Hand-over note, after the visit to the ride-service developer's design studio

They want a two-seat doorless robotaxi concept car that really drives itself: no steering wheel, no pedals. It goes to shows and closed test tracks, not public roads. Riders sit in it at a standstill or at walking pace; faster runs go empty. Five cars a year.

What they ask for:
- 1,000 N on each seat and 950 N of luggage, about 300 kg in all.
- At most 4,900 long, 2,050 wide and 1,700 mm high, and 1,850 kg empty.
- 140 mm of ground clearance standing empty; a step-in no higher than 480 mm.
- 800 V traction supply and 235 kW peak, to suit their test bench and chargers.
- 110 km/h empty; a 15 % ramp fully laden, for as long as it lasts; 200 km on a charge.
- A turning circle of 13 m between kerbs, since the halls are tight.
- 25 kN on the roof structure, shared by both sides.
- Either rider can stop the car. One failed 12 V supply must not take away steering or brakes.
- Seats and backrests adjust under power.
- Dry weather, 0 to 40 °C, with spray from damp tarmac.

Given interfaces: wheel hubs 5 x 120 with a 64 mm pilot; their 900 x 180 mm cabin display with VESA 75 holes; a NACS charging plug.

Price aim: 400,000 euros a car, with all tooling paid off by the first ten cars.

We build prototypes and short runs. In house we have machining, sheet and tube work, welding, presses, printing, plastics forming and moulding, a laminating room, paint and electronics. Our suppliers cast, forge, extrude and grind, and sell the usual vehicle components.

**Design reasoning**

**What the open side does to the car**

A doorless car has no closed side frame, so the floor carries the bending and the roof stands on few feet. My working cases:

- Mass: I began with 1,500 kg empty. The tally of pieces is nearer 1,645 kg, so I calculate with 1,945 kg laden.
- Pothole: three times the static load.
- Roof: 25 kN over two sides.
- Ramp: 1,945 x 9.81 x 0.148 = 2.8 kN at the tyres.

**Four layout choices**

| Question | Taken | Alternative | Why it loses |
|---|---|---|---|
| Structure | Welded aluminium sections and plate | Laminated tub | Large moulds, spread over ten cars |
| Battery | Flat, under the floor | Behind the seats | Eight modules fill 0.16 m³ of luggage space |
| Drive | One motor on the rear axle line | Hub motors | Each needs 1,575 N m without a reducer, and adds unsprung mass |
| Roof frame | Steel tube | Same tube in aluminium | 19 kN for the pair, short of 25 |

**Floor, sills and rails**

The pack occupies z 165 to 316, the floor lies at 335 and the tread's inner edge at about 422, so the step-in holds.

Each sill is a two-chamber section, 150 x 100, with 6 mm walls and a 12 mm base that takes the pack's M10 bolts. With all the weight spread between the axles, the moment is 19.1 kN x 2.85 m / 8 = 6.8 kN m. Shared by two sills of 105 cm³, that is 32 MPa, or 97 MPa in a pothole. I allow 115 MPa beside welds.

The 60 x 120 x 6 rails stand inboard of the sills. A toe beam at each bulkhead takes their bending as torsion, out to gussets on the sills. At the rear, 3 x 4.3 kN x 0.474 m = 6.1 kN m over 60 cm³ gives 102 MPa. That leaves little in hand: before release the rear load must be weighed and the welds' fatigue worked out, and the wall thickened if either asks for it.

**A roof on four feet**

The roof rails are 50 x 6 tube in S355, with a plastic moment of 4.1 kN m. Taken as a straight beam with fixed ends over 2.42 m, each bears 8M/L = 13.7 kN, 27 kN for the pair. Their arch should add to that. They bolt to the aluminium frame, since steel can't be welded to it.

**Skin without hard tools**

The 24 panels and liners are 2 mm 5052, pressed in soft tools. I split the skin where a panel would otherwise lock on its tool. Laminated panels would suit the volume too, but repeat lay-up and surface work on every car. A 6 mm adhesive gap between skin and formers takes up the frame's welding errors. Bonnet and cowl cover lift off latches for service.

**Drive and battery**

Eight 100 V modules of 6.9 kWh in series give 800 V and 55 kWh. Peak power draws 235,000 / 800 = 294 A before losses, within the 400 A connector and inverter.

The right output shaft runs through the hollow rotor, so motor, reducer and inverter share one axis. The cases I make are then all round and can be turned from bar.

**Need against supply**

| Motion | Need | Available |
|---|---|---|
| Wheels, on the ramp | 2.8 kN plus rolling drag | 1,500 N m / 0.368 m = 4.1 kN continuous |
| Wheels, top speed | 110 km/h | 940 rpm, 130 km/h |
| Rack, parked at full lock | About 10.5 kN | 11 kN peak, 8 kN rated |
| Seat slide, on the ramp | About 340 N, with 10 % friction | 600 N rated |
| Backrest, fully back with a rider | About 158 N m: the rider's 680 N at 0.35 m and the steel back's 90 N at 0.42 m, 35 degrees from upright | 150 N m peak, 100 rated |

The ratio of 9 turns the motor's 350 N m into 3,150 N m at the axle. The rack figure assumes 500 N m at each pivot. At full lock the inner wheel's lever shrinks to 72 mm, and the outer keeps 142. The rack's 80 mm each way turns the wheels 39 and 31 degrees. It has little in hand at full lock and falls short on one motor, so it needs stronger motors; the pivots' torque must be measured before I choose them.

**Suspension**

Struts and one wishbone a side in front; a wide lower arm, camber link and coil-over damper behind. The wishbone's rear leg stands only 110 mm behind the axle, to clear the inner wheel at full lock. A ground shim behind each rear hub sets toe and camber, so the welded frame needn't.

**Materials and processes**

| Family | Material | Process and what it asks |
|---|---|---|
| Sills, beams, rails, subframes | 6061-T6 | Sawn sections; special profiles only where a box won't do, as each needs a die |
| Bulkheads, towers, formers | 6061-T6 plate | Laser: flat shapes |
| Skin, liners | 5052-H32 | Soft-tool pressing: draft, split panels |
| Roof frame | S355 | Bent tube, one radius of 150 |
| Arms, rear uprights | 6061-T6, 40 thick | Milled plate |
| Front uprights | S355, 20 thick | Laser, welded |
| Wheel centres | 6061-T6 | Milled, welded into bought barrels |
| Drive housings; rotor shaft | 6061-T6; 42CrMo4 | Turned; shaft also ground |
| Side trims, splitter, seat shields | ABS sheet | Cut or milled flat |
| Console, armrest, dash caps | PA12 | Powder printing: no tool |
| Lamp lenses; back shells | PC; ABS | Formed over a tool |
| Cushions | Foam | Moulded |

I buy the motor's active parts, reducer, inverter, half shafts, steer-by-wire rack, struts, dampers, hubs, brakes, battery modules, seat tracks, recliners, lap belts, sensors and computers. None pays to develop for five cars a year.

**Two supplies and one stop button**

Two 12 V batteries feed separate rails. Each rail has one rack motor, one half of the brake unit and one computer. The stop button sits in the armrest between the riders. One contact drops the battery contactors; the other tells the brake unit to stop the car, whatever the computers say.

Harnesses pass the floor beams through grommets, and hoses run down both sides. A rolling loop follows each seat, and the brake hoses hang in loops for steering and travel.

**Building and reaching it**

Weld the frame in a jig and bolt on the roof frame. Raise the finished pack, then both subframes with rack and drive unit, all from below. Hang the suspension; fit equipment, looms, trim and seats. Bond the liners, then the skin, then fit the wheels and plug in the pack. Pack and subframes come down again on their bolts.

**Check against the brief**

| Target | Verdict |
|---|---|
| Seats 1,000 N each, luggage 950 N | Rated for it; strength of seat frames, tracks and luggage floor to be worked out and tested |
| 4,900 x 2,050 x 1,700 | Met: 4,450 x 1,855 x 1,525 |
| 1,850 kg | About 1,645 by tally; to be weighed |
| Clearance 140 | About 147: 162 under the subframe bolts, less an estimated 15 of tyre; open until tyre and spring heights are measured on the empty car |
| Step-in 480 | Met: about 422 |
| 800 V, 235 kW | Motor and inverter are rated for it; open until the modules' maker confirms 294 A, over 4 C, or others are chosen |
| 110 km/h; 15 % ramp | Met: 130 km/h; 4.1 kN |
| 200 km | 276 km at an assumed 0.2 kWh/km; to be tested |
| Turning circle 13 m | Met: about 11.4 m |
| Roof 25 kN | 27 kN for straight rails with fixed ends; their inward bow, feet and bolts to be calculated, then the joints tested |
| Stop, and one 12 V failure | Stop and brakes provided, to be tested. Steering missed when parked: one rack motor gives about 5.5 kN, against 7 straight ahead and 10.5 at full lock, so each must be stronger |
| Powered seats | Slide met: 600 N against 340. Backrest missed with a rider fully back: 150 N m against 158, and about 190 on the ramp; it needs a stronger recliner |
| Spray, 0 to 40 °C | Not shown: cooling on a long ramp at 40 °C to be worked out, seals and plugs to be tested in spray |
| Hub, display, charging plug | Met: 5 x 120 with 64 pilot; 900 x 180 with VESA 75; NACS inlet |
| Price | Not costed; soft tools, printing, turned cases and bought units serve it. Parts, labour and a tenth of the tooling must be added up |

Weak spots I accept:
- The rear wheels have 53 mm of bump, and the rated load takes an estimated 18 of it.
- There are no anti-roll bars.
- Panel edges are filed by hand before paint.

One I don't accept is a rider without a belt. Even at walking pace a hard stop can pitch him off the seat, and a bend taken too fast through a fault can throw him out of the open side. So each seat has a lap belt that closes over the lap, since a buckle on the armrest's pedestal would have only 16 mm under the armrest for a tongue. The belt is bolted to a boss on each side of the seat's frame and slides with the seat, so its pull passes through the seat tracks. Before anybody rides in the car, its anchorages, the tracks and the buckle must be pull-tested.

design.py (build123d, millimetres) builds the pieces and their assembly, and ends with product, the parts list, where each made piece names the folder of its shop programs. Its other words: bodies: what moves as one, the first standing still; joins: how the copies of a body hold; joints: a tree, each at 0 in the pose drawn; stops: copies that meet at the end of a range; loops: pins that close a linkage; couples: gears, screws, belts and cables; rolls: how it runs on the floor; springs: their two ends; cables: drawn only; order: each copy with the way it comes from, and how far; show: about six seconds of the product at work; along: threaded on before the wire is fixed; carries: the load of its use; yearly: how many are made in a year; spec: the ratings, loads, sizes and flows of such a product; drives: what moves each axis. Part 1 of 6:

FILE: design.py
"""Two-seat doorless robotaxi concept car. X runs rearward from the front axle, Y to the right, Z up from the floor."""

import math
from bisect import bisect
from functools import cache
from itertools import accumulate, cycle

from build123d import *


# ---------------------------------------------------------------- main sizes
WHEELBASE, TRACK = 2850, 1600
TYRE_R, TYRE_W = 368, 255
AXLES = (0, WHEELBASE)
FRONT_WHEEL_TURN, REAR_WHEEL_TURN = 112, 132
EDGE_BREAK = 0.3  # on cut edges that a hand meets: milled on wheels, arms, bulkheads, pack tray and hatch, filed before paint on the pressed panels and the rest of the frame

# ---------------------------------------------------------------- body lines (inner face of the skin, left side)
SKIN, LENS_WALLS, SEAM = 2, {"lens": 3.4, "tail lens": 3.7}, 1.2  # the skin is split into panels that a press tool releases
ARCH_Z, ARCH_R, ARCH_RIM_R, ARCH_Y, ARCH_RIM_T = 360, 432, 487, 917, 12
SILL_BOTTOM, NOSE_BOTTOM, TAIL_BOTTOM, SILL_SEAM = 228, 251, 290, 440
RIM_FADES, RIM_TIP_R = 560, 440  # behind the rear wheel the rim tapers from this height to its tip, level with the arch's middle

SIDE_HEIGHTS = (200, 350, 550, 750, 900, 1030, 1160, 1300, 1430, 1560)
SIDE_WIDTHS = {  # station: half width at each height
    -900: (872, 884, 892, 890, 870, 835, 790, 735, 680, 620),
    -450: (895, 905, 912, 912, 892, 852, 800, 742, 684, 620),
    0: (892, 900, 908, 912, 892, 848, 796, 742, 686, 622),
    450: (866, 862, 860, 850, 826, 797, 765, 727, 682, 625),
    750: (850, 842, 840, 836, 818, 790, 755, 715, 674, 622),
    1300: (850, 842, 844, 844, 828, 800, 760, 715, 668, 612),
    1900: (850, 844, 850, 852, 836, 805, 762, 708, 648, 580),
    2400: (846, 846, 852, 850, 834, 802, 756, 694, 626, 550),
    2850: (838, 840, 846, 845, 828, 796, 748, 680, 604, 520),
    3250: (800, 810, 820, 814, 788, 746, 690, 622, 546, 460),
    3700: (700, 715, 725, 718, 688, 642, 585, 520, 445, 365),
}
SPINE = [(-1000, 660), (-750, 808), (-500, 916), (-250, 984), (0, 1026), (200, 1072), (400, 1180), (700, 1330), (1000, 1458), (1400, 1542), (1900, 1562), (2400, 1544), (2900, 1486), (3400, 1392), (3800, 1300)]
FLANK_Y = 700
FLANK = [(-1000, 600), (-750, 750), (-500, 866), (-250, 940), (0, 982), (200, 1030), (400, 1128), (700, 1278), (1000, 1404), (1400, 1495), (1900, 1513), (2400, 1484), (2900, 1418), (3400, 1328), (3800, 1240)]
SHOULDER_BLEND = [(-1000, 300), (-500, 290), (0, 230), (400, 120), (1000, 90), (1900, 85), (2600, 110), (3200, 90), (3800, 70)]
NOSE_PROFILE = [(100, -765), (250, -780), (420, -778), (530, -760), (620, -741), (700, -758), (780, -752), (1000, -700), (1600, -500)]
NOSE_SWEEP = [(0, 0), (250, 12), (500, 58), (700, 132), (850, 208), (1000, 305), (1300, 560)]
RECESS_TOP, RECESS_Y, RECESS_FALL, RECESS_SLOPE = 415, 490, 0.62, 0.3
TAIL_PROFILE = [(100, 3460), (290, 3550), (450, 3605), (650, 3630), (850, 3630), (1020, 3604), (1300, 3540), (1600, 3500)]
TAIL_SWEEP = [(0, 0), (300, 20), (600, 92), (800, 185), (1000, 320), (1300, 600)]
HAUNCH = [(1500, 0), (1800, 0), (2100, 18), (2400, 52), (2850, 76), (3250, 76), (3700, 60)]
HAUNCH_TOP = [(1500, 900), (2200, 1055), (2500, 1108), (2900, 1135), (3300, 1118), (3700, 1060)]
FIN_PLAN = [(-900, 280), (-730, 400), (-550, 505), (-330, 596), (-100, 648), (170, 676), (500, 690)]
FIN_FROM, FIN_TO, FIN_HEIGHT, FIN_FLANK = -660, 190, 34, 36
BLADE_FROM, BLADE_TO, BLADE_Z, BLADE_HEIGHT, BLADE_DEPTH = 555, 2210, (258, 286), 44, 30

DOOR_EDGE = [  # x, z of the skin's edge and of the liner's inner edge
    (493, 1052, 618, 1052), (572, 1112, 640, 1102), (672, 1168, 700, 1140), (793, 1228, 812, 1194), (1040, 1339, 1054, 1304), (1291, 1416, 1300, 1380), (1541, 1450, 1545, 1413),
    (1890, 1457, 1890, 1420), (2239, 1443, 2236, 1407), (2520, 1413, 2512, 1379), (2610, 1385, 2590, 1356), (2699, 1312, 2672, 1294), (2760, 1252, 2716, 1252), (2767, 1228, 2724, 1236),
    (2745, 1214, 2708, 1226), (2621, 1182, 2606, 1202), (2463, 1143, 2452, 1166), (2306, 1101, 2294, 1126), (2218, 1068, 2190, 1092), (2170, 1026, 2126, 1040), (2111, 912, 2062, 925),
    (2031, 747, 1982, 765), (1953, 577, 1900, 600), (1884, SILL_SEAM, 1838, 484), (1846, 386, 1806, 445), (1780, 356, 1750, 424), (1560, 350, 1560, 420), (1200, 346, 1200, 420),
    (900, 344, 900, 420), (800, 348, 840, 426), (745, 380, 795, 450), (706, SILL_SEAM, 765, 490), (648, 547, 718, 570), (591, 662, 668, 675), (533, 778, 622, 785), (477, 897, 596, 890),
    (454, 970, 596, 965), (462, 1015, 604, 1012)]
DOOR_MARKS = dict(cowl=0, roof=9, rear=23, front=31)  # rows at which the panels' seams meet it
CANOPY_EDGE = [(70, 0, 1040), (76, -250, 1036), (108, -500, 1028), (178, -677, 1028), (252, -732, 1050), (340, -745, 1100), (442, -730, 1150), (621, -697, 1236), (786, -670, 1315),
               (995, -640, 1405), (1206, -613, 1466), (1460, -588, 1506), (1900, -560, 1522), (2300, -545, 1508), (2520, -530, 1492), (2600, -470, 1492), (2630, -280, 1512), (2640, 0, 1520)]
CANOPY_MARKS = dict(fin=3, cowl=5, arch=14, roof=15)
LAMP_PLAN = [(-754, 0), (-717, -405), (-673, -580), (-601, -735), (-480, -852), (-350, -903)]
LAMP_Z, LAMP_RISE, LAMP_HEIGHT = 705, 0.112, 34  # the band ends square
ROOF_SEAM = [CANOPY_EDGE[15], (3000, -468, 1440), (3375, -465, 1366)]
SPOILER_EDGE = [(3415, 0, 1388), (3404, -250, 1382), ROOF_SEAM[-1]]
SPOILER_SIDE = [ROOF_SEAM[-1], (3362, -545, 1345), (3290, -590, 1322), (3215, -622, 1298), (3190, -640, 1276), (3215, -655, 1245), (3280, -682, 1184), (3380, -715, 1098), (3455, -690, 1030)]
TAIL_SEAM = [SPOILER_SIDE[-1], (3490, -700, 850), (3490, -710, 600), (3415, -710, TAIL_BOTTOM)]
HATCH_EDGE = [SPOILER_SIDE[-1], (3515, -610, 990), (3555, -550, 910), (3580, -460, 855), (3616, -250, 845), (3630, 0, 845)]
TAIL_BAND, CHARGE_FLAP, CHARGE_Z = (1280, 724, 766), (130, 90, 16), 650  # the rear lamps' lens: width, lower and upper edge
COWL_SEAM = 468  # ahead of it the dash top is a cover that lifts off
LINER_PROFILE = [(0, 0), (0.22, 0.02), (0.33, 0.07), (0.42, 0.2), (0.84, 0.9), (0.91, 0.97), (1, 1)]  # share of the way inward: in side view, across
TRIM_Y, TRIM_T, TRIM_KNEE, TRIM_LEAN = 662, 4, 1170, 24
ARCH_TRIM_PLAN = [(100, 760), (340, 735), (621, 668), (995, 622), (1460, 578), (1900, 552), (2300, 537), (2700, 520)]


# ---------------------------------------------------------------- welded aluminium frame and bolted steel roof frame
CABIN_X, FLOOR_Z, FLOOR_T, FLOOR_Y = (480, 2370), 335, 3, 700
CABIN_MIDDLE, CABIN_LENGTH = sum(CABIN_X) / 2, CABIN_X[1] - CABIN_X[0]
SILL_Y, SILL_W, SILL_H, SILL_WALL, SILL_BASE = 725, 150, 100, 6, 12
FRAME_Z = FLOOR_Z - SILL_H
FLOOR_BEAM, RAIL, SEAT_BEAM, SUBFRAME = (80, SILL_H, 4), (60, 120, 6), (50, 40, 6), (60, 60, 6)  # box sections: width, height, wall
TOE_W, TOE_WALL, GUSSET_LENGTH, SEAT_BEAM_TOP = 70, 5, 230, 12
FLOOR_RIB, FLOOR_RIBS_Y, CRUSH_TUBE, CRUSH_BORES = (40, 15), (130, 390), 35, {"Post": 15, "Mount": 13}
RAIL_Y, RAIL_Z, RAIL_ENDS, BUMPER_LENGTH = 340, 500, (-600, 3450), 900
RAIL_TOP, RAIL_OUT = RAIL_Z + RAIL[1] / 2, RAIL_Y + RAIL[0] / 2
WALL_T, TOWER_T, DECK_T, SHELF_T = 6, 10, 6, 5
GLUE_LINE, BEAD, SQUEEZE, CORD = 6, (30, 6), 0.5, (10, 4)  # formers stand a bead of elastic adhesive inside the skin
BEAD_SLOPES = {"Flat bead": 0.08, "Tapered bead": 0.32, "Wedge bead": 0.8, "Fillet bead": 1.8}
POST_D, POST_X, CROSS_X, MOUNT_Y, MOUNT_T = 50, 290, 230, 155, 10
SUBFRAME_Z, SUBFRAME_LENGTH = FRAME_Z - SUBFRAME[1] / 2, 2 * POST_X + 80
WHEELHOUSE_R, WHEELHOUSE_T, WHEELHOUSE_Y = CABIN_X[0] - WALL_T, 2, (640, ARCH_Y - ARCH_RIM_T)
WHEELHOUSE_ENDS = {"front": (-10, 190), "rear": (26, 190)}
TOWER_GAP, TOWER_Z, SHELF_Z = 150, 900, 695
LID_RIB_Z, LID_RIB_Y = {"Front bonnet": 800, "Rear bonnet": 950, "Front cowl": 950, "Rear cowl": 950}, 460  # the height of each rib's lower edge
LATCH, LATCH_Y, LATCH_STAND, LATCH_HOLES, STRIKER_D, STRIKER_RISE = (70, 50, 16), 400, 20, (48, 20), 10, 20
BONNET_PULL, COWL_PULL = (200, 268), (-100, 900)  # one is reached through the splitter's intake, the other under the bonnet
CORNER_SHELF_Z, TAIL_SHELF_Z, UNDERTRAY_Z, UPPER_RAIL_AT = 718, 752, 294, (670, 900)
STRINGERS_X, STRINGERS_Y = (860, 1740), {"Inner": 685, "Outer": 765}
BAY_X, BAY_Y, BAY_T = 3040, 354, 3  # the closed bay of the computers and the stop board, under the luggage floor
BAY_WAYS, BAY_SIDE_WAY = [(30, 660), (120, 620), (200, 600), (265, 610), (232, 636)], (3250, 620)
TAIL_WAYS = [(-36, 400), (36, 400), (0, 356), (110, CHARGE_Z), (-200, 704), (200, 704)]
ARCH_FILLET, SEAM_CORD = 15, 8
LUGGAGE_Z, LUGGAGE_T, HATCH_X, HATCH_Y = ARCH_Z + WHEELHOUSE_R, 4, (3070, 3420), 340
ROOF_TUBE, ROOF_BEND, RAIL_BEAD_X, PILLAR_HOLE = (50, 6), 150, (660, 2440), 11
FRONT_PILLAR, REAR_PILLAR = (CABIN_X[0] + WALL_T + ROOF_TUBE[0] / 2, 731), (2930, 718)
ROOF_RAIL = [(*FRONT_PILLAR, FLOOR_Z), (*FRONT_PILLAR, 1125), (800, 676, 1262), (1080, 645, 1383), (1440, 612, 1462), (1900, 586, 1476), (2480, 566, 1448),
             (2800, 597, 1385), (*REAR_PILLAR, 1130), (*REAR_PILLAR, LUGGAGE_Z + LUGGAGE_T)]
FRONT_PILLAR_BOLTS = [(686, z) for z in (620, 730, 835, 965)]
REAR_PILLAR_BOLTS = [(REAR_PILLAR[0] + x, z) for x in (-52, 52) for z in (875, 1025)]
LINER_HANGERS, SILL_FORMERS = {"Front": 1, "Middle": 3, "Rear": 5}, {"Front": 780, "Tread": 1300, "Rear": 1820}  # straights of the roof rail; stations
HEADER_X, HEADER_SEAT, RIB_Y, HEADLINER_END = 2670, 8, 400, (3330, 1348)
SPLITTER_T, SPLITTER_CHAMFER, SPLITTER_LIP = 30, 8, [(0, 40), (400, 46), (620, 48), (780, 34), (900, 2)]
SPLITTER_ARM_Y, SPLITTER_BOLTS_X, INTAKE = 330, (-680, -625), ((-700, -625), 560)
AIR_WAY, DUCT_D, OUTLET_D, OUTLET_PITCH = (100, 720), 80, 24, 28
CABLE_WAYS, FLOOR_WAY_Z, FLOOR_WAY_D = {"mains": 50, "power": 100, "harness": 200, "signal": 250}, 322, 16  # y of the holes in floor beams and bulkheads
WAY_D, SCREEN_WAY, NOSE_WAY, CAMERA_WAY, MOTOR_WAY_X = 24, (0, 900), (240, 730), (3250, 700, 16), 1450
GROMMET_LIP, PLUG_HEAD, PLUG_DEPTH, RUBBER_SQUEEZE = 2, 3, 18, 1.025

# ---------------------------------------------------------------- suspension, steering and brakes
PIVOT_X, PIVOT_Y, PIVOT_D, PIVOT_HOLE = 170, 405, 14, 14.2
WISHBONE_PIVOTS = (-PIVOT_X, 110)  # the rear leg stands forward, clear of the inner wheel at full lock
WISHBONE_KNEE = 180  # from the ball joint; the rear leg leaves the neck here, inboard of the steering arm at full lock and droop
CLEVIS_GAP, CLEVIS_WALL, CLEVIS_LENGTH, CLEVIS_NOSE, SLEEVE_FLANGE = 58, 10, 54, 22, (36, 4)
CLEVIS_BACK = PIVOT_Y - RAIL_OUT
BUSH_D, BUSH_BORE, BUSH_LENGTH, EYE_W, EYE_END, ARM_T = 25, 20, 49.5, 44, 19, 40
BUMP, DROOP, LOCK_BUMP = 8, 13, 4  # degrees of the lower arms; the arch rims leave no more bump, and the caster lifts the inner one at full lock
LOWER_BALL, TOP_BALL, TIE_BALL, BALL_SEAT = (-17, 745, SUBFRAME_Z), (54, 560, 872), (140, 680, 318), 42  # at full lock the inner wheel turns 39 degrees, the outer 31
BALL_BOSS_D, BALL_STAND, CIRCLIP = 40, 30, (39.5, 48, 1.75)
STRUT_LEAN, STRUT_BOLTS, STRUT_EAR, STRUT_SCREWS = 6, [(664, 458), (660, 514)], 6, 50
STEEL_T, UPRIGHT_FACE, STEERING_Z = 20, 805, 270
HUB_PILOT, HUB_BOLTS, CALIPER_BOLTS = 84, [(x, y) for x in (-45, 45) for y in (-45, 45)], [(-110, -58), (-110, 58)]
LINK_LENGTH, LINK_Z, LUG_W, FORK_T, LINK_FORK_T, SHIM_T = 378, 530, 120, 30, 20, 2
DAMPER_X, DAMPER_FOOT, DAMPER_TOP = 140, (620, SUBFRAME_Z + ARM_T / 2 + CLEVIS_BACK), (530, 745)
DAMPER_D, DAMPER_ROD, SEAT_D = 48, 20, 112
SPRINGS = {"front": (110, 12.5, (2.5, 5), 42, 200), "rear": (100, 15, (4.5, 5), 48, 260)}  # outside, wire, close and open turns, from the top joint, fitted length
RACK_BALL_Y, RACK_TRAVEL, RACK_D = 340, 80, 28
DISC_D, DISC_Z = 340, (22, 50)

# ---------------------------------------------------------------- wheels: Z outward from the tyre's middle
BEAD_R, FLANGE_R, WELL_R, RIM_HALF, FLANGE_T, RIM_WALL, RIM_BORE_R = 281.8, 299.3, 261, 108, 12, 4, 273.4  # rim 22 x 8.5 J H2 to ETRTO: bead seats 563.6, flanges 17.5 high
SEAT_TAPER, HUMP_AT, HUMP_HEIGHT, BEAD_W = math.tan(math.radians(5)), 21, 1.5, 14
BEAD_GRIP = 1.5  # the tyre's steel-cored beads are stretched over their seats, and the air holds them there
HUB_FACE, WHEEL_PCD, WHEEL_PILOT, SPOKES = 80, 120, 64, 5  # 5 x 120, M14 x 1.5
CENTRE_R, CENTRE_T, RIM_STEP, LEDGE_Z, LEDGE_W, HUB_PAD_R, INSERT_T = 297, (34, 46), 1, 22, 4, 84, 10
WELL_HALF, VALVE_HOLE, VALVE_Z, VALVE_ANGLE = 55, 11.5, 40, 13  # the valve is reached through the fork of a spoke
SPOKE = [(0, -8), (60, -9), (310, -32), (310, 26), (180, 26), (172, 11), (0, 8)]
BRANCH_AT, BRANCH_W, WINDOW_R, WINDOW_CORNER = 194, 50, (38, 288), 5.5
SPOKE_ROOT = 40  # under the inserts each spoke flares into the hub pad with this radius
SPOKE_GROOVE, GROOVE_X, GROOVE_Y = (3, 2), (166, 240), 27.5  # parts each branch from its spoke

# ---------------------------------------------------------------- drive unit: Z along the rear axle
MOTOR_D, MOTOR_HALF, STATOR_D, STACK_HALF, ROTOR_D, AIR_GAP = 250, 115, 220, 70, 150, 0.7
SHIELD_T, SPIGOT, CASE_D, CASE_FLANGE, CASE_END, CRADLE_T = 20, 6, 214, 10, 270, 20
MOTOR_SCREWS, MOTOR_PCD, RESOLVER_PCD, INVERTER_PCD, LEAD_R = 8, 235, 104, 150, 84
SHAFT_BORE, SHAFT_END_D, ROTOR_SEAT, ROTOR_BEARING, LINK_BEARING = 34, 44, 60, (50, 80, 16), (30, 55, 13)  # 6010, 6006
SUN_FLATS, FLATS_END, FLATS_RUN_OUT, WAVE_T, PORT_D, PORT_LENGTH = 40, -146, 10, 2, 20, 22
CASE_PILOT, LINK_SHOULDER, LINK_CIRCLIP, LINK_SEAL = (206, 3), 3, (58, 2), (35, 7)  # circlip DIN 472 55 x 2
ROTOR_SEAL, SHAFT_END, BREATHER_D, BREATHER_Z = (29, 38, 4), 160, 10, 85  # the seal keeps the reducer's oil, which runs through the hollow shaft, out of the inverter
SUN_D, PLANET_D, PLANET_Z, CROSS_PIN = 54, (67.5, 22.5), (-140, -168, -210), 20  # pitch circles at module 1.5: the sun's, and both steps of a planet
PLANET_PCD = SUN_D + PLANET_D[0]
RING_D = PLANET_PCD + PLANET_D[1]
RATIO = 1 + PLANET_D[0] * RING_D / (SUN_D * PLANET_D[1])  # 9
JACKET_HALF, JACKET_DEPTH, NIPPLE_D, NIPPLE_LENGTH, HOSE_D, PEG_D, PEG_Z = 48, 4, 14, 30, 14, 10, 61
CASE_FACE, INVERTER_FLOOR, INVERTER_T, SIDE_GEARS, SPLINE_D = MOTOR_HALF + SHIELD_T, 240, 52, (-238, -192), 28
CV_Y, CV_D, CV_BALLS, CV_PLUNGE = (330, 330 + LINK_LENGTH), 84, 64, 8

# ---------------------------------------------------------------- battery and equipment
PACK_X, PACK_Y, PACK_Z, TRAY_T, LID_T = (570, 2280), 645, (165, 313), 6, 3
REBATE, GASKET, LID_SCREW_Y, LID_END_SCREWS = (20, 2), (16, 3), 628, 7
PACK_SIDE_W, PACK_FLANGE, PACK_BOLT_Y, PACK_BOLTS, PACK_PITCH, LID_SCREWS, LID_PITCH = 55, (70, 12), 685, 8, 230, 11, 165
PACK_FLOOR, PACK_INSIDE = PACK_Z[0] + TRAY_T, PACK_Y - PACK_SIDE_W
PACK_END, PACK_END_FACE, PACK_CROSS = (40, PACK_Z[1] - PACK_FLOOR, 4), 6, (40, 110, 3)
LID_POST_D, LID_POSTS_Y, INSULATOR_T, VENT_Y = 20, (100, 420), 1, 450
SOCKET_PLATE, SOCKET_Z, SOCKET_PITCH, SOCKET_D, SOCKET_SHROUD, SOCKET_HOLE, PLUG = (410, 56, 8), 203, 150, 28, 23.8, 25, (40, 55)  # under the rear floor beam, where a hand reaches it from below
SOCKETS = {"inverter": 25, "inlet": 75, "charger": 125, "signal": 175}  # y of each pair; the service disconnect is opposite the signal plug
MODULE, MODULE_Y, MODULE_PITCH, COLD_PLATE_T, TERMINAL_X, TERMINAL_T = (335, 540, 108), 280, 385, 8, 140, 2
MODULE_FOOT, MODULE_NOTCH = 11, 24
FOOT_HOLE, COLD_PLATE_HOLE = 7, 8  # for M6: ISO 273 coarse under the heads, and wider in the long cold plate, on which no head bears
MODULES_X = [PACK_X[0] + PACK_END[0] + (MODULE_PITCH - PACK_CROSS[0]) / 2 + k * MODULE_PITCH for k in range(4)]
BUSBAR, BUSBAR_Z, HOSE_WAY = (30, 4), PACK_FLOOR + COLD_PLATE_T + MODULE[2] + TERMINAL_T, (570, 200, 20)
JUNCTION_X = MODULES_X[-1] + MODULE_PITCH - TERMINAL_X
DECKS = {"front": (-594, -40), "cowl": (145, 470), "rear": (BAY_X - 8, RAIL_ENDS[1])}
UNITS = {  # deck, x, each y, length, width, height (negative: it hangs under the deck)
    "Charger": ("front", -290, (0,), 330, 340, 130),
    "Battery 12 V": ("front", -290, (-270, 270), 230, 150, 180),
    "Zone controller": ("front", -530, (0,), 50, 260, 60),
    "Radiator": ("front", -540, (0,), 56, 580, -280),
    "Heat pump": ("front", -410, (0,), 110, 420, -170),
    "Air unit": ("cowl", 305, (70,), 250, 460, 270),
    "Brake actuator": ("cowl", 305, (-255,), 200, 140, 150),
    "Computer": ("rear", 3245, (-200, 200), 270, 220, 80),
}
BOARD_PLUGS = {"supply": (-40, 13), "button": (-13, 21), "interlock": (11, 21), "coils": (40, 13), "second button": (-30, -21), "brake": (-10, -21), "left computer": (10, -21), "right computer": (30, -21)}
SENSOR_FOOT, INLET, INLET_HOLES = 5, (110, 76), (136, 50)
FOOT_T, FOOT_W, BOARD_AT, BOARD, BOARD_HOLES, STANDOFF = 7, 22, (3160, 0), (100, 70, 1.6), (90, 60), 8
SENSORS = {  # length, width, height, how far behind the lens, and each y on each shelf
    "Lidar": (90, 120, 24, 16, {"nose": (75,)}),
    "Radar": (22, 70, 22, 16, {"nose": (-75,), "corner": (-795, 795), "tail": (-585, 585)}),
    "Camera": (36, 26, 22, 18, {"nose": (-190, 190, -560, 560), "corner": (-865, 865), "tail": (0,)}),
    "Lamp": (20, 130, 14, 20, {"nose": (-440, -295, 295, 440), "tail": (-460, -315, 315, 460)}),
}

# ---------------------------------------------------------------- cabin
BEND_R, SHEET_T = 4, 2
TOE_LEDGE = (565, 525)  # the toe board ends in a ledge that is spot-welded onto the toe beam
FOOTWELL = [(1270, FLOOR_Z + FLOOR_T + SHEET_T / 2), (800, FLOOR_Z + FLOOR_T + SHEET_T / 2), *((x, RAIL_TOP + SHEET_T / 2) for x in TOE_LEDGE), (TOE_LEDGE[1], 805)]
KNEE_PANEL, FASCIA, FASCIA_Y = [(560, 812), (890, 892), (961, 942.5)], [(962, 945), (836, 1022)], 620
DASH_BEAM, DASH_BEAM_AT = (50, 3), (740, 940)
DASH_CAP, DASH_CAP_Y = [(634, 815, 6), (900, 896, 60), (968, 942, 8), (790, 1000, 200), (668, 1028, 10), (634, 985, 20)], 730
SCREEN, SCREEN_AT, SCREEN_TILT, STAND_T, STAND_W, VESA = (900, 180, 30), (915, 0, 1078), 14, 4, 140, 75  # VESA 75
SEAT_Y, SEAT_BEAMS_X, SEAT_TRAVEL = 360, (1300, 1790), (-140, 60)
TRACK_Y, TRACK_Z, TRACK_H, SLIDER_X, TRACK_FOOT_Y = 170, FLOOR_Z + FLOOR_T + SEAT_BEAM[1], 47, (1370, 1770), 208
SLIDER_SCREWS = [(x, y) for x in (SLIDER_X[0] + 30, SLIDER_X[1] - 30) for y in (-TRACK_Y, TRACK_Y)]
SEAT_BASE_T, SEAT_SIDE_Y, SEAT_SIDE_T, PAN_Z, PAN_T, BACK_PLATE_T = 6, 238, 8, 545, 6, 3
CUSHION_X, BACK_FOOT, BACK_LEAN, HOOP, HOOP_BEND = 1255, (1880, 560), 20, (30, 2), 75
RECLINER_AT, RECLINE, RECLINER_T, RECLINER_SCREWS = (1862, 550), (-8, 15), (8, 12), [(1735, 475), (1815, 480)]  # its bracket's and its arm's thickness
RECLINER_BOSS = (16, 1)  # under each screw's head, so that its tip stays short of the shield
HOOP_Y, HOOP_TOP, PAN_END = SEAT_SIDE_Y - SEAT_SIDE_T - sum(RECLINER_T) - HOOP[0] / 2, 650, 1800
BACK_START, BACK_SHELL, SHELL_DRAFT, SHELL_WALL, SEAM_GROOVE = 24, (676, 466, 39), 6, 2.6, (0.385, 0.415)  # the shell's top, width and depth
CUSHION = [  # along it, half width, thickness of the middle and of the bolsters, half width of the middle
    (0, 196, 24, 26, 120), (14, 226, 78, 82, 130), (60, 245, 112, 120, 138), (150, 252, 116, 136, 140), (280, 254, 94, 128, 140), (400, 252, 74, 102, 138), (490, 246, 66, 80, 136), (530, 236, 58, 62, 134)]
BACKREST = [(BACK_START, 228, 72, 88, 132), (80, 236, 86, 140, 134), (150, 262, 92, 172, 135), (230, 272, 92, 180, 135), (340, 268, 86, 158, 132), (460, 259, 80, 122, 126), (570, 251, 78, 106, 116),
            (645, 238, 84, 92, 106), (705, 196, 98, 86, 90), (765, 150, 106, 84, 78), (825, 124, 94, 72, 66), (872, 108, 66, 50, 58), (892, 92, 26, 20, 50)]
BACK_RIBS, CUSHION_RIBS, RIB_D, RIB_DEPTH = range(120, 580, 56), range(130, 480, 58), 14, 5
SLOT_AT, SLOT = 612, (190, 22)
HOOP_PATH = [(-HOOP_Y, BACK_START), (-HOOP_Y, HOOP_TOP), (HOOP_Y, HOOP_TOP), (HOOP_Y, BACK_START)]
SHIELD = [(1300, 543, 12), (1326, 440, 50), (1400, 405, 60), (1735, 410, 120), (1846, 470, 120), (1920, 592, 36), (1846, 620, 30), (1790, 543, 20)]
SHIELD_RECESSES = [[(1352, 528, 7), (1399, 462, 14), (1533, 452, 14), (1616, 528, 7)], [(1784, 506, 8), (1764, 444, 8), (1832, 486, 60), (1894, 588, 14), (1852, 602, 14), (1802, 540, 20)]]
RECESS_DEPTH, SHIELD_THICK, SHIELD_CHAMFER = 6, 20, 7
SEAT_SWITCHES = [(1455, 472, -3), (1524, 496, 50)]  # x, z, angle
ARMREST_X, ARMREST_SEAM, ARMREST_Y, ARMREST_Z, ARMREST_WALL = (1250, 1785), 1420, 80, (700, 790), 4
CONSOLE_FRONT, CONSOLE_TOP, CONSOLE_STEP, RIM_GROOVE = 1265, 678, 1570, (26, 2)
ARM_PAD = [(0, 56, 12, 11, 30), (14, 70, 29, 25, 36), (45, 78, 40, 34, 40), (110, 79, 42, 35, 40), (190, 79, 42, 35, 40), (270, 79, 42, 35, 40), (325, 78, 40, 34, 40), (353, 72, 30, 26, 36), (365, 60, 12, 11, 30)]
PEDESTAL, PEDESTAL_X = (120, 100, 12), 1705
BELT, BELT_AT, BELT_BOSS, BELT_RISE, BELT_LEAN = (48, 2), (1725, 505), (30, 20.5), 205, 30  # width and thickness; x and z of its bolts; the bosses' diameter and length; from the bolts to the lap, and the angle from upright
BELT_FACE = SEAT_SIDE_Y + BELT_BOSS[1]
CUP_X, CUP_D, STOP_X, STOP_D, TRAY_DEPTH, STOP_DECK = 1315, 74, 1385, 22, 14, 4  # cup holder and stop button
SUITCASE, SUITCASE_AT = (440, 380, 230), (2830, 250)

# ---------------------------------------------------------------- curves and sculpted panels
def curve(table):
    """The natural cubic spline through (t, value) pairs, run on straight beyond its ends."""
    ts, vs = zip(*table)
    bend, carry = [0.0] * len(ts), [0.0] * len(ts)
    for i in range(1, len(ts) - 1):
        a, b = ts[i] - ts[i - 1], ts[i + 1] - ts[i]
        pivot = 2 * (a + b) - a * carry[i - 1]
        carry[i] = b / pivot
        bend[i] = (6 * ((vs[i + 1] - vs[i]) / b - (vs[i] - vs[i - 1]) / a) - a * bend[i - 1]) / pivot
    for i in range(len(ts) - 2, 0, -1):
        bend[i] -= carry[i] * bend[i + 1]

    def value(t):
        i = min(max(bisect(ts, t) - 1, 0), len(ts) - 2)
        h = ts[i + 1] - ts[i]
        b = (t - ts[i]) / h
        a = 1 - b
        return a * vs[i] + b * vs[i + 1] + ((max(a, 0) ** 3 * (b > 0) + (b <= 0) - a) * bend[i] + (max(b, 0) ** 3 * (a > 0) + (a <= 0) - b) * bend[i + 1]) * h * h / 6
    return value


def symmetric(table):
    return curve([(-t, v) for t, v in table[:0:-1]] + table)


def blend(a, b, width):
    """The larger of a and b, rounded over that width."""
    return max(a, b) + max(width - abs(a - b), 0) ** 3 / (6 * width * width)


def ease(t):
    t = min(max(t, 0), 1)
    return t ** 3 * (10 - 15 * t + 6 * t * t)


spine, flank, shoulder_blend, fin_plan = curve(SPINE), curve(FLANK), curve(SHOULDER_BLEND), curve(FIN_PLAN)
nose_profile, tail_profile, haunch, haunch_top = curve(NOSE_PROFILE), curve(TAIL_PROFILE), curve(HAUNCH), curve(HAUNCH_TOP)
nose_sweep, tail_sweep, arch_trim_plan = symmetric(NOSE_SWEEP), symmetric(TAIL_SWEEP), curve(ARCH_TRIM_PLAN)
waterlines = [curve([(x, row[k]) for x, row in SIDE_WIDTHS.items()]) for k in range(len(SIDE_HEIGHTS))]
shares = [curve([(z, float(z == level)) for z in SIDE_HEIGHTS]) for level in SIDE_HEIGHTS]


def half_width(x, z):
    """The body side: its waist, the haunch over the rear wheel, the flares to the arch rims and the blade in the sill."""
    y = sum(line(x) * share(z) for line, share in zip(waterlines, shares))
    if x > HAUNCH[0][0]:
        y += haunch(x) * ease((x - HAUNCH[0][0]) / 400) * math.tanh(blend(haunch_top(x) - z, 0, 70) / 75)
    beyond_rim = min(math.hypot(x - axle, max(z - ARCH_Z, 0)) for axle in AXLES) - ARCH_RIM_R
    y += (ARCH_Y - SKIN - y) * (1 - ease((beyond_rim + 60) / 300))
    along = (x - BLADE_FROM) / (BLADE_TO - BLADE_FROM)
    if 0 < along < 1 and z < SILL_SEAM:
        full = ease(along / 0.16) * ease((1 - along) / 0.24)
        rise = (z - BLADE_Z[0] - along * (BLADE_Z[1] - BLADE_Z[0])) / (BLADE_HEIGHT * (0.5 + 0.5 * full))
        y += BLADE_DEPTH * full * (blend(1 - rise, 0, 0.35) - blend(-rise, 0, 0.4) * 1.25)
    return y


def body(x, y, z, inboard=False):
    """Negative inside the skin, positive outside. Inboard of the bonnet's two fins the top falls steeply, outboard it runs out into the wings."""
    top = spine(x) + (flank(x) - spine(x)) * (y / FLANK_Y) ** 2
    if FIN_FROM < x < FIN_TO:
        height, off = FIN_HEIGHT * math.sin(math.pi * (x - FIN_FROM) / (FIN_TO - FIN_FROM)) ** 1.6, abs(y) - fin_plan(x)
        top += height * (math.tanh(blend(1 + off / FIN_FLANK, 0, 0.9) / 2) / math.tanh(0.5) if inboard else 1 - math.tanh(off / 200))
    recess = blend(RECESS_TOP - RECESS_FALL * blend(abs(y) - RECESS_Y, 0, 90) - z, 0, 22)
    nose = nose_profile(z) + nose_sweep(y) + RECESS_SLOPE * recess
    hull = blend(abs(y) - half_width(x, z), z - top, shoulder_blend(x))
    return blend(blend(hull, nose - x, 130), x - tail_profile(z) + tail_sweep(y), 170)


def bonnet_body(x, y, z):
    return body(x, y, z, inboard=True)


def crossing(f, low, high):
    """Where f, which rises, passes zero between low and high."""
    a, b = f(low), f(high)
    if a >= 0 or b <= 0:
        return low if a >= 0 else high
    for _ in range(40):
        t = (low * b - high * a) / (b - a)
        if abs(v := f(t)) < 0.002:
            break
        low, a, high, b = (t, v, high, b * (1 - v / a if v / a < 1 else 0.5)) if v < 0 else (low, a * (1 - v / b if v / b < 1 else 0.5), t, v)
    return t


def skin_slope(p):
    return Vector(*((body(*(p + way)) - body(*p)) / 0.1 for way in ((0.1, 0, 0), (0, 0.1, 0), (0, 0, 0.1))))


def on_skin(point):
    """The nearest point of the skin."""
    p = Vector(point)
    for _ in range(6):
        slope = skin_slope(p)
        p -= slope * (body(*p) / slope.dot(slope))
    return p


def on_side(x, z):
    return Vector(x, -crossing(lambda y: body(x, y, z), 300, 1000), z)


def on_tail(y, z):
    return Vector(crossing(lambda x: body(x, y, z), 3000, 3700), y, z)


def traced(rows, per=4, closed=False):
    """Rows on a smooth line through the given ones, so many to a span."""
    rows = [*rows[-3:], *rows, *rows[:4]] if closed else rows
    run = [0, *accumulate(math.dist(a, b) ** 0.75 for a, b in zip(rows, rows[1:]))]
    lines = [curve(list(zip(run, column))) for column in zip(*rows)]
    steps = [a + (b - a) * k / per for a, b in zip(run, run[1:]) for k in range(per)] + run[-1:]
    return [tuple(line(t) for line in lines) for t in (steps[3 * per:-3 * per - 1] if closed else steps)]


def seam(points, per=4):
    return [on_skin(p) for p in traced([tuple(p) for p in points], per)]


def mirrored(points):
    return [Vector(p.X, -p.Y, p.Z) for p in points]


def across(half):
    """A line that starts on the centre plane, from its right end to its left."""
    return mirrored(half[:0:-1]) + half


def rim_line(axle, start, end, r=ARCH_RIM_R + 2, taper=0):
    """Along an arch rim, between two angles from the rear."""
    count = math.ceil(abs(end - start) / 6)
    points = [polar(r - taper * k / count, start + (end - start) * k / count) for k in range(count + 1)]
    return [on_side(axle + x, ARCH_Z + z) for x, z in points]


def rim_angle(z, front=False, r=ARCH_RIM_R + 2):
    angle = math.degrees(math.asin((z - ARCH_Z) / r))
    return 180 - angle if front else angle


def pulled(origin, pull, along=(1, 0, 0)):
    """The frame of a formed piece: Z is the way it leaves its tool."""
    z = Vector(pull).normalized()
    return Plane(origin, x_dir=Vector(along) - z * z.dot(Vector(along)), z_dir=z)


def in_lamp_band(x, y):
    return Vector(x, y, LAMP_Z + LAMP_RISE * (x - LAMP_PLAN[0][0]))


LAMP_CHORD = in_lamp_band(*LAMP_PLAN[-1]) - in_lamp_band(*LAMP_PLAN[0])
LENS = pulled(in_lamp_band(*LAMP_PLAN[0]), LAMP_CHORD.cross(Vector(-LAMP_RISE, 0, 1)), LAMP_CHORD)


def on_lens(u, v):
    return LENS.from_local_coords((u, v, crossing(lambda w: body(*LENS.from_local_coords((u, v, w))), -100, 300)))


def lamp_line(v):
    """An edge of the lamp band, from the centre plane to the tip."""
    centre = lambda x: in_lamp_band(x, 0) + LENS.y_dir * v
    stations = [LENS.to_local_coords(in_lamp_band(*p)).X for p in traced([(x, -y) for x, y in LAMP_PLAN[:0:-1]] + LAMP_PLAN)[4 * len(LAMP_PLAN) - 3:]]
    return [centre(crossing(lambda x: -body(*centre(x)), -900, -600)), *(on_lens(u, v) for u in stations)]


@cache
def lines():
    """The edges and seams of the left side."""
    door = [on_side(x, z) for x, z, *_ in traced(DOOR_EDGE, 2, closed=True)]
    canopy = seam(CANOPY_EDGE)
    lamp_top, lamp_bottom = map(lamp_line, (LAMP_HEIGHT / 2, -LAMP_HEIGHT / 2))
    fin_start, fin_end = lamp_top[4], canopy[4 * CANOPY_MARKS["fin"]]
    stations = [fin_start.X + (fin_end.X - fin_start.X) * (k / 24) ** 1.5 for k in range(1, 24)]
    fin = [Vector(x, -fin_plan(x), crossing(lambda z: body(x, fin_plan(x), z), fin_start.Z, 1200)) for x in stations]
    return dict(door=door + door[:1], canopy=canopy, lamp_top=lamp_top, lamp_bottom=lamp_bottom, fin=[fin_start, *fin, fin_end])


def door_line(first, last):
    return lines()["door"][2 * DOOR_MARKS[first]:2 * (DOOR_MARKS[last] or len(DOOR_EDGE)) + 1]


def canopy_line(first, last):
    return lines()["canopy"][4 * CANOPY_MARKS.get(first, 0):4 * CANOPY_MARKS.get(last, len(CANOPY_EDGE)) + 1]


def closed_up(edges):
    """The edges of a panel, with a straight seam wherever one ends short of the next."""
    out = []
    for edge, following in zip(edges, edges[1:] + edges[:1]):
        out += [edge, seam([edge[-1], following[0]], 6)] if (edge[-1] - following[0]).length > 0.5 else [edge]
    return out


def trim_outline(plane, edges):
    """The edges as seen along the plane's normal, drawn in by half a seam."""
    flat = [[(q.X, q.Y) for q in map(plane.to_local_coords, edge)] for edge in edges]
    ring = [complex(*p) for edge in flat for p in edge[:-1]]
    turn = math.copysign(1, sum((a.conjugate() * b).imag for a, b in zip(ring, ring[1:] + ring[:1])))
    moved = []
    for before, p, after in zip(ring[-1:] + ring, ring, ring[1:] + ring[:1]):
        a, b = (p - before) / abs(p - before), (after - p) / abs(after - p)
        moved.append(p + 1j * turn * SEAM / 2 * (a + b) / max(1 + (a.conjugate() * b).real, 0.4))
    moved = [(p.real, p.imag) for p in moved + moved[:1]]
    marks = [0, *accumulate(len(edge) - 1 for edge in flat)]
    return Face(Wire([Edge.make_spline([Vector(p) for p in moved[a:b + 1]]) for a, b in zip(marks, marks[1:])]))


def drape(field, plane, edges, steps):
    """Heights of a surface over the plane, on a grid that runs past the edges: u values, v values, rows of heights."""
    local = [plane.to_local_coords(p) for edge in edges for p in edge]
    grid = []
    for values, step in zip(([p.X for p in local], [p.Y for p in local]), steps):
        low, high = min(values) - 2 * step, max(values) + 2 * step
        count = math.ceil((high - low) / step)
        grid.append([low + (high - low) * k / count for k in range(count + 1)])
    floor, ceiling = min(p.Z for p in local) - 80, max(p.Z for p in local) + 400
    axes = list(zip(plane.origin, plane.x_dir, plane.y_dir, plane.z_dir))
    height = lambda u, v: crossing(lambda w: field(*(o + u * a + v * b + w * c for o, a, b, c in axes)), floor, ceiling)
    rows = [[blend(height(u, v), floor + 20, 20) for v in grid[1]] for u in grid[0]]
    for step in steps[::-1]:  # outside the edges the tool runs out at 70 degrees at most
        rows = list(zip(*(map(max, *(list(accumulate(row[::way], lambda a, b: max(b, a - 2.75 * step)))[::way] for way in (1, -1))) for row in rows)))
    return *grid, rows


def slab(us, vs, lower, upper):
    """The solid between two grids of heights."""
    sections = []
    for u, *rows in zip(us, lower, upper):
        a, b = (Edge.make_spline([Vector(u, v, w) for v, w in zip(vs, row)], parameters=vs) for row in rows)
        sections.append(Wire([a, Edge.make_line(a @ 1, b @ 1), b, Edge.make_line(b @ 0, a @ 0)]))
    return Solid.make_loft(sections)


def raised(us, vs, heights, wall):
    """The top of a sheet of even wall that lies on a grid of heights."""
    def slopes(ts, ws):
        line = curve(list(zip(ts, ws)))
        return [line(t + 0.5) - line(t - 0.5) for t in ts]
    along, over = zip(*(slopes(us, column) for column in zip(*heights))), (slopes(vs, row) for row in heights)
    return [[w + wall * min(math.hypot(1, p, q), 4) for w, p, q in zip(*rows)] for rows in zip(heights, along, over)]


# ---------------------------------------------------------------- plain features
def outline(points, r=0):
    """A flat face; a corner is rounded by its third number, or by r."""
    corners = []
    for before, p, after in zip(points[-1:] + points, points, points[1:] + points[:1]):
        c, radius = Vector(p[:2]), p[2] if len(p) > 2 else r
        a, b = ((Vector(q[:2]) - c).normalized() for q in (before, after))
        half = math.radians(a.get_angle(b)) / 2
        run = radius / math.tan(half)
        corners.append((c + a * run, c + (a + b).normalized() * (radius / math.sin(half) - radius), c + b * run) if run > 0.01 else (c,))
    edges = []
    for corner, following in zip(corners, corners[1:] + corners[:1]):
        if len(corner) > 1:
            edges.append(Edge.make_three_point_arc(*corner))
        edges.append(Edge.make_line(corner[-1], following[0]))
    return Face(Wire(edges))


def prism(points, z0, z1, r=0, mode=Mode.ADD):
    extrude(Pos(0, 0, z0) * outline(points, r), z1 - z0, dir=(0, 0, 1), mode=mode)


def plate(points, t, r=0, mode=Mode.ADD):
    prism(points, -t / 2, t / 2, r, mode)


def rectangle(x, y):
    return [(x[0], y[0]), (x[1], y[0]), (x[1], y[1]), (x[0], y[1])]


def span(size, middle=0):
    return middle - size / 2, middle + size / 2


def block(x, y, z, r=0, mode=Mode.ADD):
    prism(rectangle(x, y), *z, r, mode)


def rod(d, start, end, mode=Mode.ADD):
    way = Vector(end) - Vector(start)
    add(Solid.make_cylinder(d / 2, way.length, Plane(start, z_dir=way)), mode=mode)


def ball(d, at=(0, 0, 0), mode=Mode.ADD):
    add(Pos(*at) * Solid.make_sphere(d / 2), mode=mode)


def holes(d, points, z=(-2000, 2000)):
    add([Solid.make_cylinder(d / 2, z[1] - z[0], Plane((x, y, z[0]))) for x, y in points], mode=Mode.SUBTRACT)


def turned(profile, r=0, mode=Mode.ADD):
    """Revolves a profile of radii and heights about Z."""
    revolve(Plane.XZ * outline(profile, r), Axis.Z, mode=mode)


def sleeve(inside, outside, z0, z1):
    turned(rectangle((inside / 2, outside / 2), (z0, z1)))


def extrusion(length, outside, chambers):
    extrude(Plane.YZ * Face(outline(outside).outer_wire(), [outline(chamber).outer_wire() for chamber in chambers]), length / 2, both=True)


def box_tube(length, w, h, wall):
    extrusion(length, rectangle(span(w), span(h)), [rectangle(span(w - 2 * wall), span(h - 2 * wall))])


def polar(r, angle):
    return r * math.cos(math.radians(angle)), r * math.sin(math.radians(angle))


def bolt_circle(d, count, start=0):
    return [polar(d / 2, start + 360 * k / count) for k in range(count)]


def row(count, pitch, middle=0):
    return [middle + pitch * (k - (count - 1) / 2) for k in range(count)]


def whole(half):
    """An outline from its right half."""
    return half + [(-p[0], *p[1:]) for p in half[::-1] if abs(p[0]) > 0.01]


def flat_piece(points, t, r=0, drilled=(), windows=()):
    """A plate about its middle plane, with windows, and holes as (diameter, points)."""
    with BuildPart() as piece:
        plate(points, t, r)
        for window in windows:
            plate(window, t, mode=Mode.SUBTRACT)
        for d, centres in drilled:
            holes(d, centres)
    return piece.part


def bent_sheet(line, t, width):
    """A sheet whose middle follows a line in XY, with bends of the brake's radius; its width lies along Z."""
    ways = [(Vector(b) - Vector(a)).normalized() for a, b in zip(line, line[1:])]
    faces = {-1: [], 1: []}
    for k, p in enumerate(line):
        a, b = ways[max(k - 1, 0)], ways[min(k, len(ways) - 1)]
        normal, turn = Vector(0, 0, 1).cross(a + b) / (1 + a.dot(b)), a.cross(b).Z
        for side, points in faces.items():
            q = Vector(p) + normal * side * t / 2
            points.append((q.X, q.Y, 0 if abs(turn) < 1e-6 else BEND_R + t * (side * turn < 0)))
    plate(faces[1] + faces[-1][::-1], width)


def tube_line(corners, radius):
    points, edges = [Vector(p) for p in corners], []
    last = points[0]
    for before, p, after in zip(points, points[1:], points[2:]):
        a, b = (before - p).normalized(), (after - p).normalized()
        half = math.radians(a.get_angle(b)) / 2
        run = radius / math.tan(half)
        edges += [Edge.make_line(last, p + a * run), Edge.make_three_point_arc(p + a * run, p + (a + b).normalized() * (radius / math.sin(half) - radius), p + b * run)]
        last = p + b * run
    return Wire([*edges, Edge.make_line(last, points[-1])])


def bent_tube(corners, d, wall, radius):
    start = Plane(corners[0], z_dir=Vector(corners[1]) - Vector(corners[0]))
    sweep(Face(Wire.make_circle(d / 2, start), [Wire.make_circle(d / 2 - wall, start)]), tube_line(corners, radius))


# ---------------------------------------------------------------- places
def place(origin, z_dir=(0, 0, 1), x_dir=None):
    return Plane(origin, x_dir=x_dir or ((0, 1, 0) if abs(Vector(z_dir).normalized().X) > 0.99 else tuple(pulled(origin, z_dir).x_dir)), z_dir=z_dir).location


def pair(origin, z_dir=(0, 0, 1), x_dir=None, flip="y"):
    """The place on the left and the given one on the right, for a piece that is symmetric along its flip axis."""
    right = Plane(place(origin, z_dir, x_dir))
    origin, x, z = mirrored([right.origin, right.x_dir, right.z_dir])
    return [Plane(origin, x_dir=-x if flip == "x" else x, z_dir=-z if flip == "z" else z).location, right.location]


def pair_of(plane, flip="y"):
    return pair(plane.origin, tuple(plane.z_dir), tuple(plane.x_dir), flip)


def crosswise(x):
    """The plane of a plate across the car: its X is the car's Y."""
    return Plane.YZ.offset(x)


def lengthwise(y, x=0, z=0):
    """The plane of an upright plate along the car: its Y is the car's Z."""
    return Plane((x, y, z), x_dir=(1, 0, 0), z_dir=(0, -1, 0))


# ---------------------------------------------------------------- formers, which carry the skin
def lowest_skin(x, y, z):
    return max(body(x, y, z), bonnet_body(x, y, z))


def reach(target, plane, at, way, w=0):
    """The point at which a line, run out in a plate's plane or so far beside it, meets a surface or a shell."""
    start, heading = plane.from_local_coords((at.real, at.imag, w)), plane.x_dir * way.real + plane.y_dir * way.imag
    if callable(target):
        return at + way * crossing(lambda s: target(*(start + heading * s)), 0, 1100)
    return at + way * min(s for p, _ in target.find_intersection_points(Axis(start, heading)) if (s := (p - start).dot(heading)) > 0)


def bond(target, plane, u, v, angle):
    """The flat that a former has for a bead of adhesive: its middle, its normal, and the skin's slope across the plate."""
    at, way = complex(u, v), complex(*polar(1, angle))
    a, middle, b = (reach(target, plane, at + 1j * way * off, way) for off in row(3, BEAD[0] / 4))
    normal = -1j * (b - a) / abs(b - a)
    middle -= normal * GLUE_LINE
    a, b = (abs(reach(target, plane, middle, normal, w) - middle) for w in span(BEAD[1]))
    return middle, normal, (b - a) / BEAD[1]


def skin_edge(name):
    """A former's edge along the skin, anticlockwise."""
    _, plane, t, target, rays, bonded = FORMER_EDGES[name]
    flats, points = {k: bond(target, plane, *rays[k]) for k in bonded}, []
    for k, (u, v, angle) in enumerate(rays):
        at, way = complex(u, v), complex(*polar(1, angle))
        if k in flats:
            points += [flats[k][0] + 1j * flats[k][1] * off for off in span(BEAD[0])]
            continue
        p = min((reach(target, plane, at, way, w) for w in span(t)), key=lambda p: abs(p - at)) - way * GLUE_LINE
        if all(abs(p - middle) > 0.7 * BEAD[0] for middle, *_ in flats.values()):
            points.append(p)
    return [(p.real, p.imag) for p in points]


def fan(u, v, angles):
    return [(u, v, angle) for angle in angles]


def upward(us, v):
    return [(u, v, 90) for u in us]


def outward(vs):
    return [(0, v, 0) for v in vs]

# ---------------------------------------------------------------- skin: pressed aluminium panels, and the formed lamp lens
def bonnet_edges():
    fin = lines()["fin"]
    return [across(lines()["lamp_top"][:5]), fin, across(canopy_line("centre", "fin"))[::-1], mirrored(fin)[::-1]]

def nose_edges():
    lamp = lines()["lamp_bottom"][:16]
    side = closed_up([lamp[-1:], rim_line(0, rim_angle(560, True), rim_angle(NOSE_BOTTOM, True))])[1:3]
    end = side[-1][-1]
    chin = [Vector(crossing(lambda x: -body(x, y, NOSE_BOTTOM), -900, end.X), y, NOSE_BOTTOM) for y in (end.Y * math.sin(k * math.pi / 44) for k in range(20))] + [end]
    return [across(lamp), *side, across(chin)[::-1], *(mirrored(edge)[::-1] for edge in side[::-1])]


def lamp_tip():
    return [lines()["lamp_top"][-1], on_lens(LAMP_CHORD.length, 0), lines()["lamp_bottom"][-1]]


def wing_edges():
    return closed_up([lines()["lamp_top"][4:], lamp_tip(), lines()["lamp_bottom"][15:][::-1], rim_line(0, rim_angle(560, True), rim_angle(SILL_SEAM)),
                      door_line("front", "cowl"), canopy_line("fin", "cowl")[::-1], lines()["fin"][::-1]])


def lens_edges():
    start = max(LENS.to_local_coords(lines()[edge][0]).X for edge in ("lamp_top", "lamp_bottom"))
    end, half = LAMP_CHORD.length - 2 * SEAM, LAMP_HEIGHT / 2 - SEAM / 2
    top, bottom = ([on_lens(start + (end - start) * k / 12, v) for k in range(13)] for v in (half, -half))
    return [top, [top[-1], bottom[-1]], bottom[::-1], [bottom[0], top[0]]]


def sill_edges():
    front, rear = rim_line(0, rim_angle(SILL_SEAM), rim_angle(SILL_BOTTOM)), rim_line(WHEELBASE, rim_angle(SILL_BOTTOM, True), rim_angle(SILL_SEAM, True))
    return closed_up([front, [on_side(front[-1].X + (rear[0].X - front[-1].X) * k / 12, SILL_BOTTOM) for k in range(13)], rear, door_line("rear", "front")])


def arch_edges():
    return closed_up([door_line("cowl", "roof"), canopy_line("cowl", "arch")[::-1]])


def quarter_edges():
    return closed_up([door_line("roof", "rear"), rim_line(WHEELBASE, rim_angle(SILL_SEAM, True), rim_angle(RIM_FADES)),
                      rim_line(WHEELBASE, rim_angle(RIM_FADES), 0, taper=ARCH_RIM_R - RIM_TIP_R), rim_line(WHEELBASE, 0, rim_angle(TAIL_BOTTOM, r=RIM_TIP_R), RIM_TIP_R + 2),
                      seam(TAIL_SEAM)[::-1], seam(SPOILER_SIDE)[::-1],
                      [canopy_line("arch", "roof")[-1], *seam(ROOF_SEAM)[1:]][::-1], canopy_line("arch", "roof")[::-1]])


def roof_edges():
    side = seam(ROOF_SEAM)
    return [across(canopy_line("roof", "centre")[::-1]), side, across(seam(SPOILER_EDGE))[::-1], mirrored(side)[::-1]]


def tail_edges():
    side = seam(TAIL_SEAM)
    hem = [on_tail(y, TAIL_BOTTOM) for y in (side[-1].Y * k / 8 for k in range(8))] + side[-1:]
    return [across(seam(HATCH_EDGE)[::-1]), side, across(hem)[::-1], mirrored(side)[::-1]]


def tail_lens_edges():
    width, low, high = TAIL_BAND
    top, bottom = ([on_tail(y, z) for y in row(17, width / 16)] for z in (high, low))
    return [top, [top[-1], bottom[-1]], bottom[::-1], [bottom[0], top[0]]]


def tail_openings():
    """For the lens and for the charge flap, in the tail's frame."""
    (width, *band), middle = TAIL_BAND, TAIL_FRAME.origin.Z
    slot = rectangle(span(width + SEAM), (band[0] - SEAM / 2 - middle, band[1] + SEAM / 2 - middle))
    return [[(*p, 1.5) for p in slot], [(*p, CHARGE_FLAP[2]) for p in rectangle(span(CHARGE_FLAP[0]), span(CHARGE_FLAP[1], CHARGE_Z - middle))]]


def trim_wall(x, z):
    """How far the cabin's side trim stands from the centre plane."""
    wall = TRIM_Y - max(z - TRIM_KNEE, 0) * math.tan(math.radians(TRIM_LEAN))
    roof = ease((z - 1000) / 140) if x < 1500 else ease((z - 1290) / 90)
    return wall + (arch_trim_plan(x) - wall) * roof


def arch_trim_edges():
    top = [Vector(p.X, -arch_trim_plan(p.X), p.Z - 3) for p in lines()["canopy"][17:4 * CANOPY_MARKS["arch"] + 1]]
    under = [Vector(x, -arch_trim_plan(x), z) for _, _, x, z in traced(DOOR_EDGE, 2, closed=True)[2:2 * DOOR_MARKS["roof"] + 1]]
    heel, toe = (Vector(x, -arch_trim_plan(x), DASH_FOOT) for x in (under[0].X - 80, top[0].X))
    return [top, [top[-1], under[-1]], under[::-1], [under[0], heel], [heel, toe], [toe, top[0]]]


DASH_SPINE = [(0, 1008), (150, 1022), (400, 1040), (600, 1072), (720, 1086), (800, 1072), (850, 1036), (900, 980)]
DASH_FOOT = 1006
DASH_FALL = [(0, 0), (300, 2), (500, 9), (620, 22), (800, 60)]
dash_spine, dash_fall = curve(DASH_SPINE), symmetric(DASH_FALL)


def dash_body(x, y, z):
    return z - dash_spine(x) + dash_fall(y) * (0.35 + 0.65 * ease((x - 300) / 400)) + 22 * (y / 700) ** 2 * (1 - ease((x - 200) / 400))


def on_dash(x, y):
    return Vector(x, y, -dash_body(x, y, 0))


def cowl_seam():
    return across([on_dash(COWL_SEAM, -676 * k / 6) for k in range(7)])


def cowl_edges():
    front, rear = across([on_dash(p.X + 3, p.Y * 0.99) for p in lines()["canopy"][:17]]), cowl_seam()
    side = [front[-1], on_dash(400, -700), rear[-1]]
    return [front, side, rear[::-1], mirrored(side)[::-1]]


def dash_edges():
    front = cowl_seam()
    side = [front[-1], *(on_dash(x, y) for x, y in ((520, -660), (600, -638), (700, -636), (790, -630)))]
    rear = across([on_dash(x, y) for x, y in ((845, 0), (842, -250), (830, -480), (812, -590))] + side[-1:])
    return [front, side, rear[::-1], mirrored(side)[::-1]]


TAIL_FRAME = pulled((3600, 0, 650), (1, 0, 0), (0, 1, 0))
PANELS = {  # surface, frame, edges, spacing of the loft's sections and of the points in them
    "bonnet": (bonnet_body, pulled((-300, 0, 950), (-0.5, 0, 0.87)), bonnet_edges, (20, 14)),
    "nose": (body, pulled((-760, 0, 480), (-1, 0, 0), (0, 0, 1)), nose_edges, (12, 16)),
    "wing": (body, pulled((0, -800, 850), (-0.36, -0.78, 0.5)), wing_edges, (25, 22)),
    "lens": (body, LENS, lens_edges, (25, 10)),
    "sill": (body, pulled((1400, -850, 300), (0, -1, 0)), sill_edges, (32, 6)),
    "arch": (body, pulled((1400, -650, 1400), (-0.15, -0.7, 0.7), (1, 0, 0.18)), arch_edges, (30, 14)),
    "quarter": (body, pulled((2800, -800, 900), (0.25, -0.82, 0.52)), quarter_edges, (28, 18)),
    "roof": (body, pulled((3000, 0, 1450), (0.15, 0, 1)), roof_edges, (50, 40)),
    "tail": (body, TAIL_FRAME, tail_edges, (35, 35)),
    "tail lens": (body, TAIL_FRAME, tail_lens_edges, (35, 14)),
    "arch trim": (lambda x, y, z: y + arch_trim_plan(x), pulled((1400, -600, 1300), (-0.08, 1, 0)), arch_trim_edges, (50, 60)),
    "cowl cover": (dash_body, pulled((270, 0, 1030), (0, 0, 1), (0, 1, 0)), cowl_edges, (36, 22)),
    "dash top": (dash_body, pulled((650, 0, 1050), (0, 0, 1), (0, 1, 0)), dash_edges, (36, 22)),
}


@cache
def panel_grid(name):
    field, plane, edges, steps = PANELS[name]
    return drape(field, plane, edges(), steps)


@cache
def panel_outline(name):
    _, plane, edges, _ = PANELS[name]
    return trim_outline(plane, edges())


@cache
def panel(name):
    with BuildPart() as piece:
        add(slab(*panel_grid(name), raised(*panel_grid(name), LENS_WALLS.get(name, SKIN))))
        extrude(Pos(0, 0, -800) * panel_outline(name), 1600, dir=(0, 0, 1), mode=Mode.INTERSECT, clean=False)
        if name == "tail":
            extrude([outline(points) for points in tail_openings()], 400, both=True, mode=Mode.SUBTRACT, clean=False)
    return piece.part


def other_hand(shape):
    with BuildPart() as piece:
        add(shape.mirror(Plane.XZ))
    return piece.part


LINER_FRAME = pulled((1600, -700, 900), (0, -1, 0))
LINERS = {"front": (29, 41), "head": (3, 9), "rear": (9, 25), "tread": (25, 29)}  # rows of the door edge; split for the press


@cache
def liner_loops():
    """The back of the door liner as closed rows of points, from the skin's edge to the trim, in the liner's frame."""
    loops = [[] for _ in LINER_PROFILE]
    for edge, (_, _, x, z) in zip(lines()["door"], traced(DOOR_EDGE, 2, closed=True)):
        outer, inner = edge.Y + SKIN + 3, -trim_wall(x, z) - 3
        for loop, (s, q) in zip(loops, LINER_PROFILE):
            loop.append(LINER_FRAME.to_local_coords(Vector(edge.X + s * (x - edge.X), outer + q * (inner - outer), edge.Z + s * (z - edge.Z))))
    return loops


@cache
def liner_front():
    back, front = liner_loops(), []
    for k, loop in enumerate(back):
        row = []
        for i, p in enumerate(loop):
            way = (loop[(i + 1) % len(loop)] - p).normalized() + (p - loop[i - 1]).normalized()
            normals = [(back[j + 1][i] - back[j][i]).cross(way).normalized() for j in (k - 1, k) if 0 <= j < len(back) - 1]
            normals = [n * math.copysign(1, n.Z) for n in normals]
            lift = Vector(0, 0, 1) if len(normals) == 1 else normals[0] + normals[1]
            row.append(p + lift * (SKIN / lift.dot(normals[0])))
        front.append(row)
    return front


def liner_rows(name, loops):
    """The stretch of the loops that one liner takes, and a little more at both ends."""
    first, last = LINERS[name]
    return [[loop[i % len(loop)] for i in range(2 * first - 1, 2 * last + 2)] for loop in loops]


def strip(lower, upper):
    """The solid between two sets of rows of points; each row is a smooth line, ruled to the next."""
    run = [0, *accumulate(math.dist(*(tuple(p)[:2] for p in ends)) ** 0.75 for ends in zip(lower[len(lower) // 2], lower[len(lower) // 2][1:]))]
    marks = [*range(0, len(run) - 4, 7), -1]
    edges = [[line.trim(row[i], row[j]) for i, j in zip(marks, marks[1:])] for row in lower + upper[::-1] for line in [Edge.make_spline(row, parameters=run)]]
    faces = [Face.make_surface_from_curves(*ends) for a, b in zip(edges, edges[1:] + edges[:1]) for ends in zip(a, b)]
    for end in (0, -1):
        rungs = [Edge.make_line(a[end], b[end]) for a, b in zip(lower, upper)]
        faces += [Face.make_surface_from_curves(a, b) for a, b in zip(rungs, rungs[1:])]
    return Solid(Shell(faces)).fix()


@cache
def liner(name):
    back = liner_rows(name, liner_loops())
    with BuildPart() as piece:
        add(strip(back, liner_rows(name, liner_front())), clean=False)
        for end, beyond in ((1, 0), (-2, -1)):
            a, b, out = (Vector(p.X, p.Y) for p in (back[0][end], back[-1][end], back[3][beyond] - back[3][end]))
            along = (b - a).normalized()
            side = along.cross(Vector(0, 0, 1))
            side *= math.copysign(1, side.dot(out))
            corners = [a - along * 90 - side * SEAM / 2, b + along * 90 - side * SEAM / 2, b + along * 90 + side * 220, a - along * 90 + side * 220]
            extrude(Face(Wire.make_polygon(corners)), 400, both=True, mode=Mode.SUBTRACT, clean=False)
    return piece.part
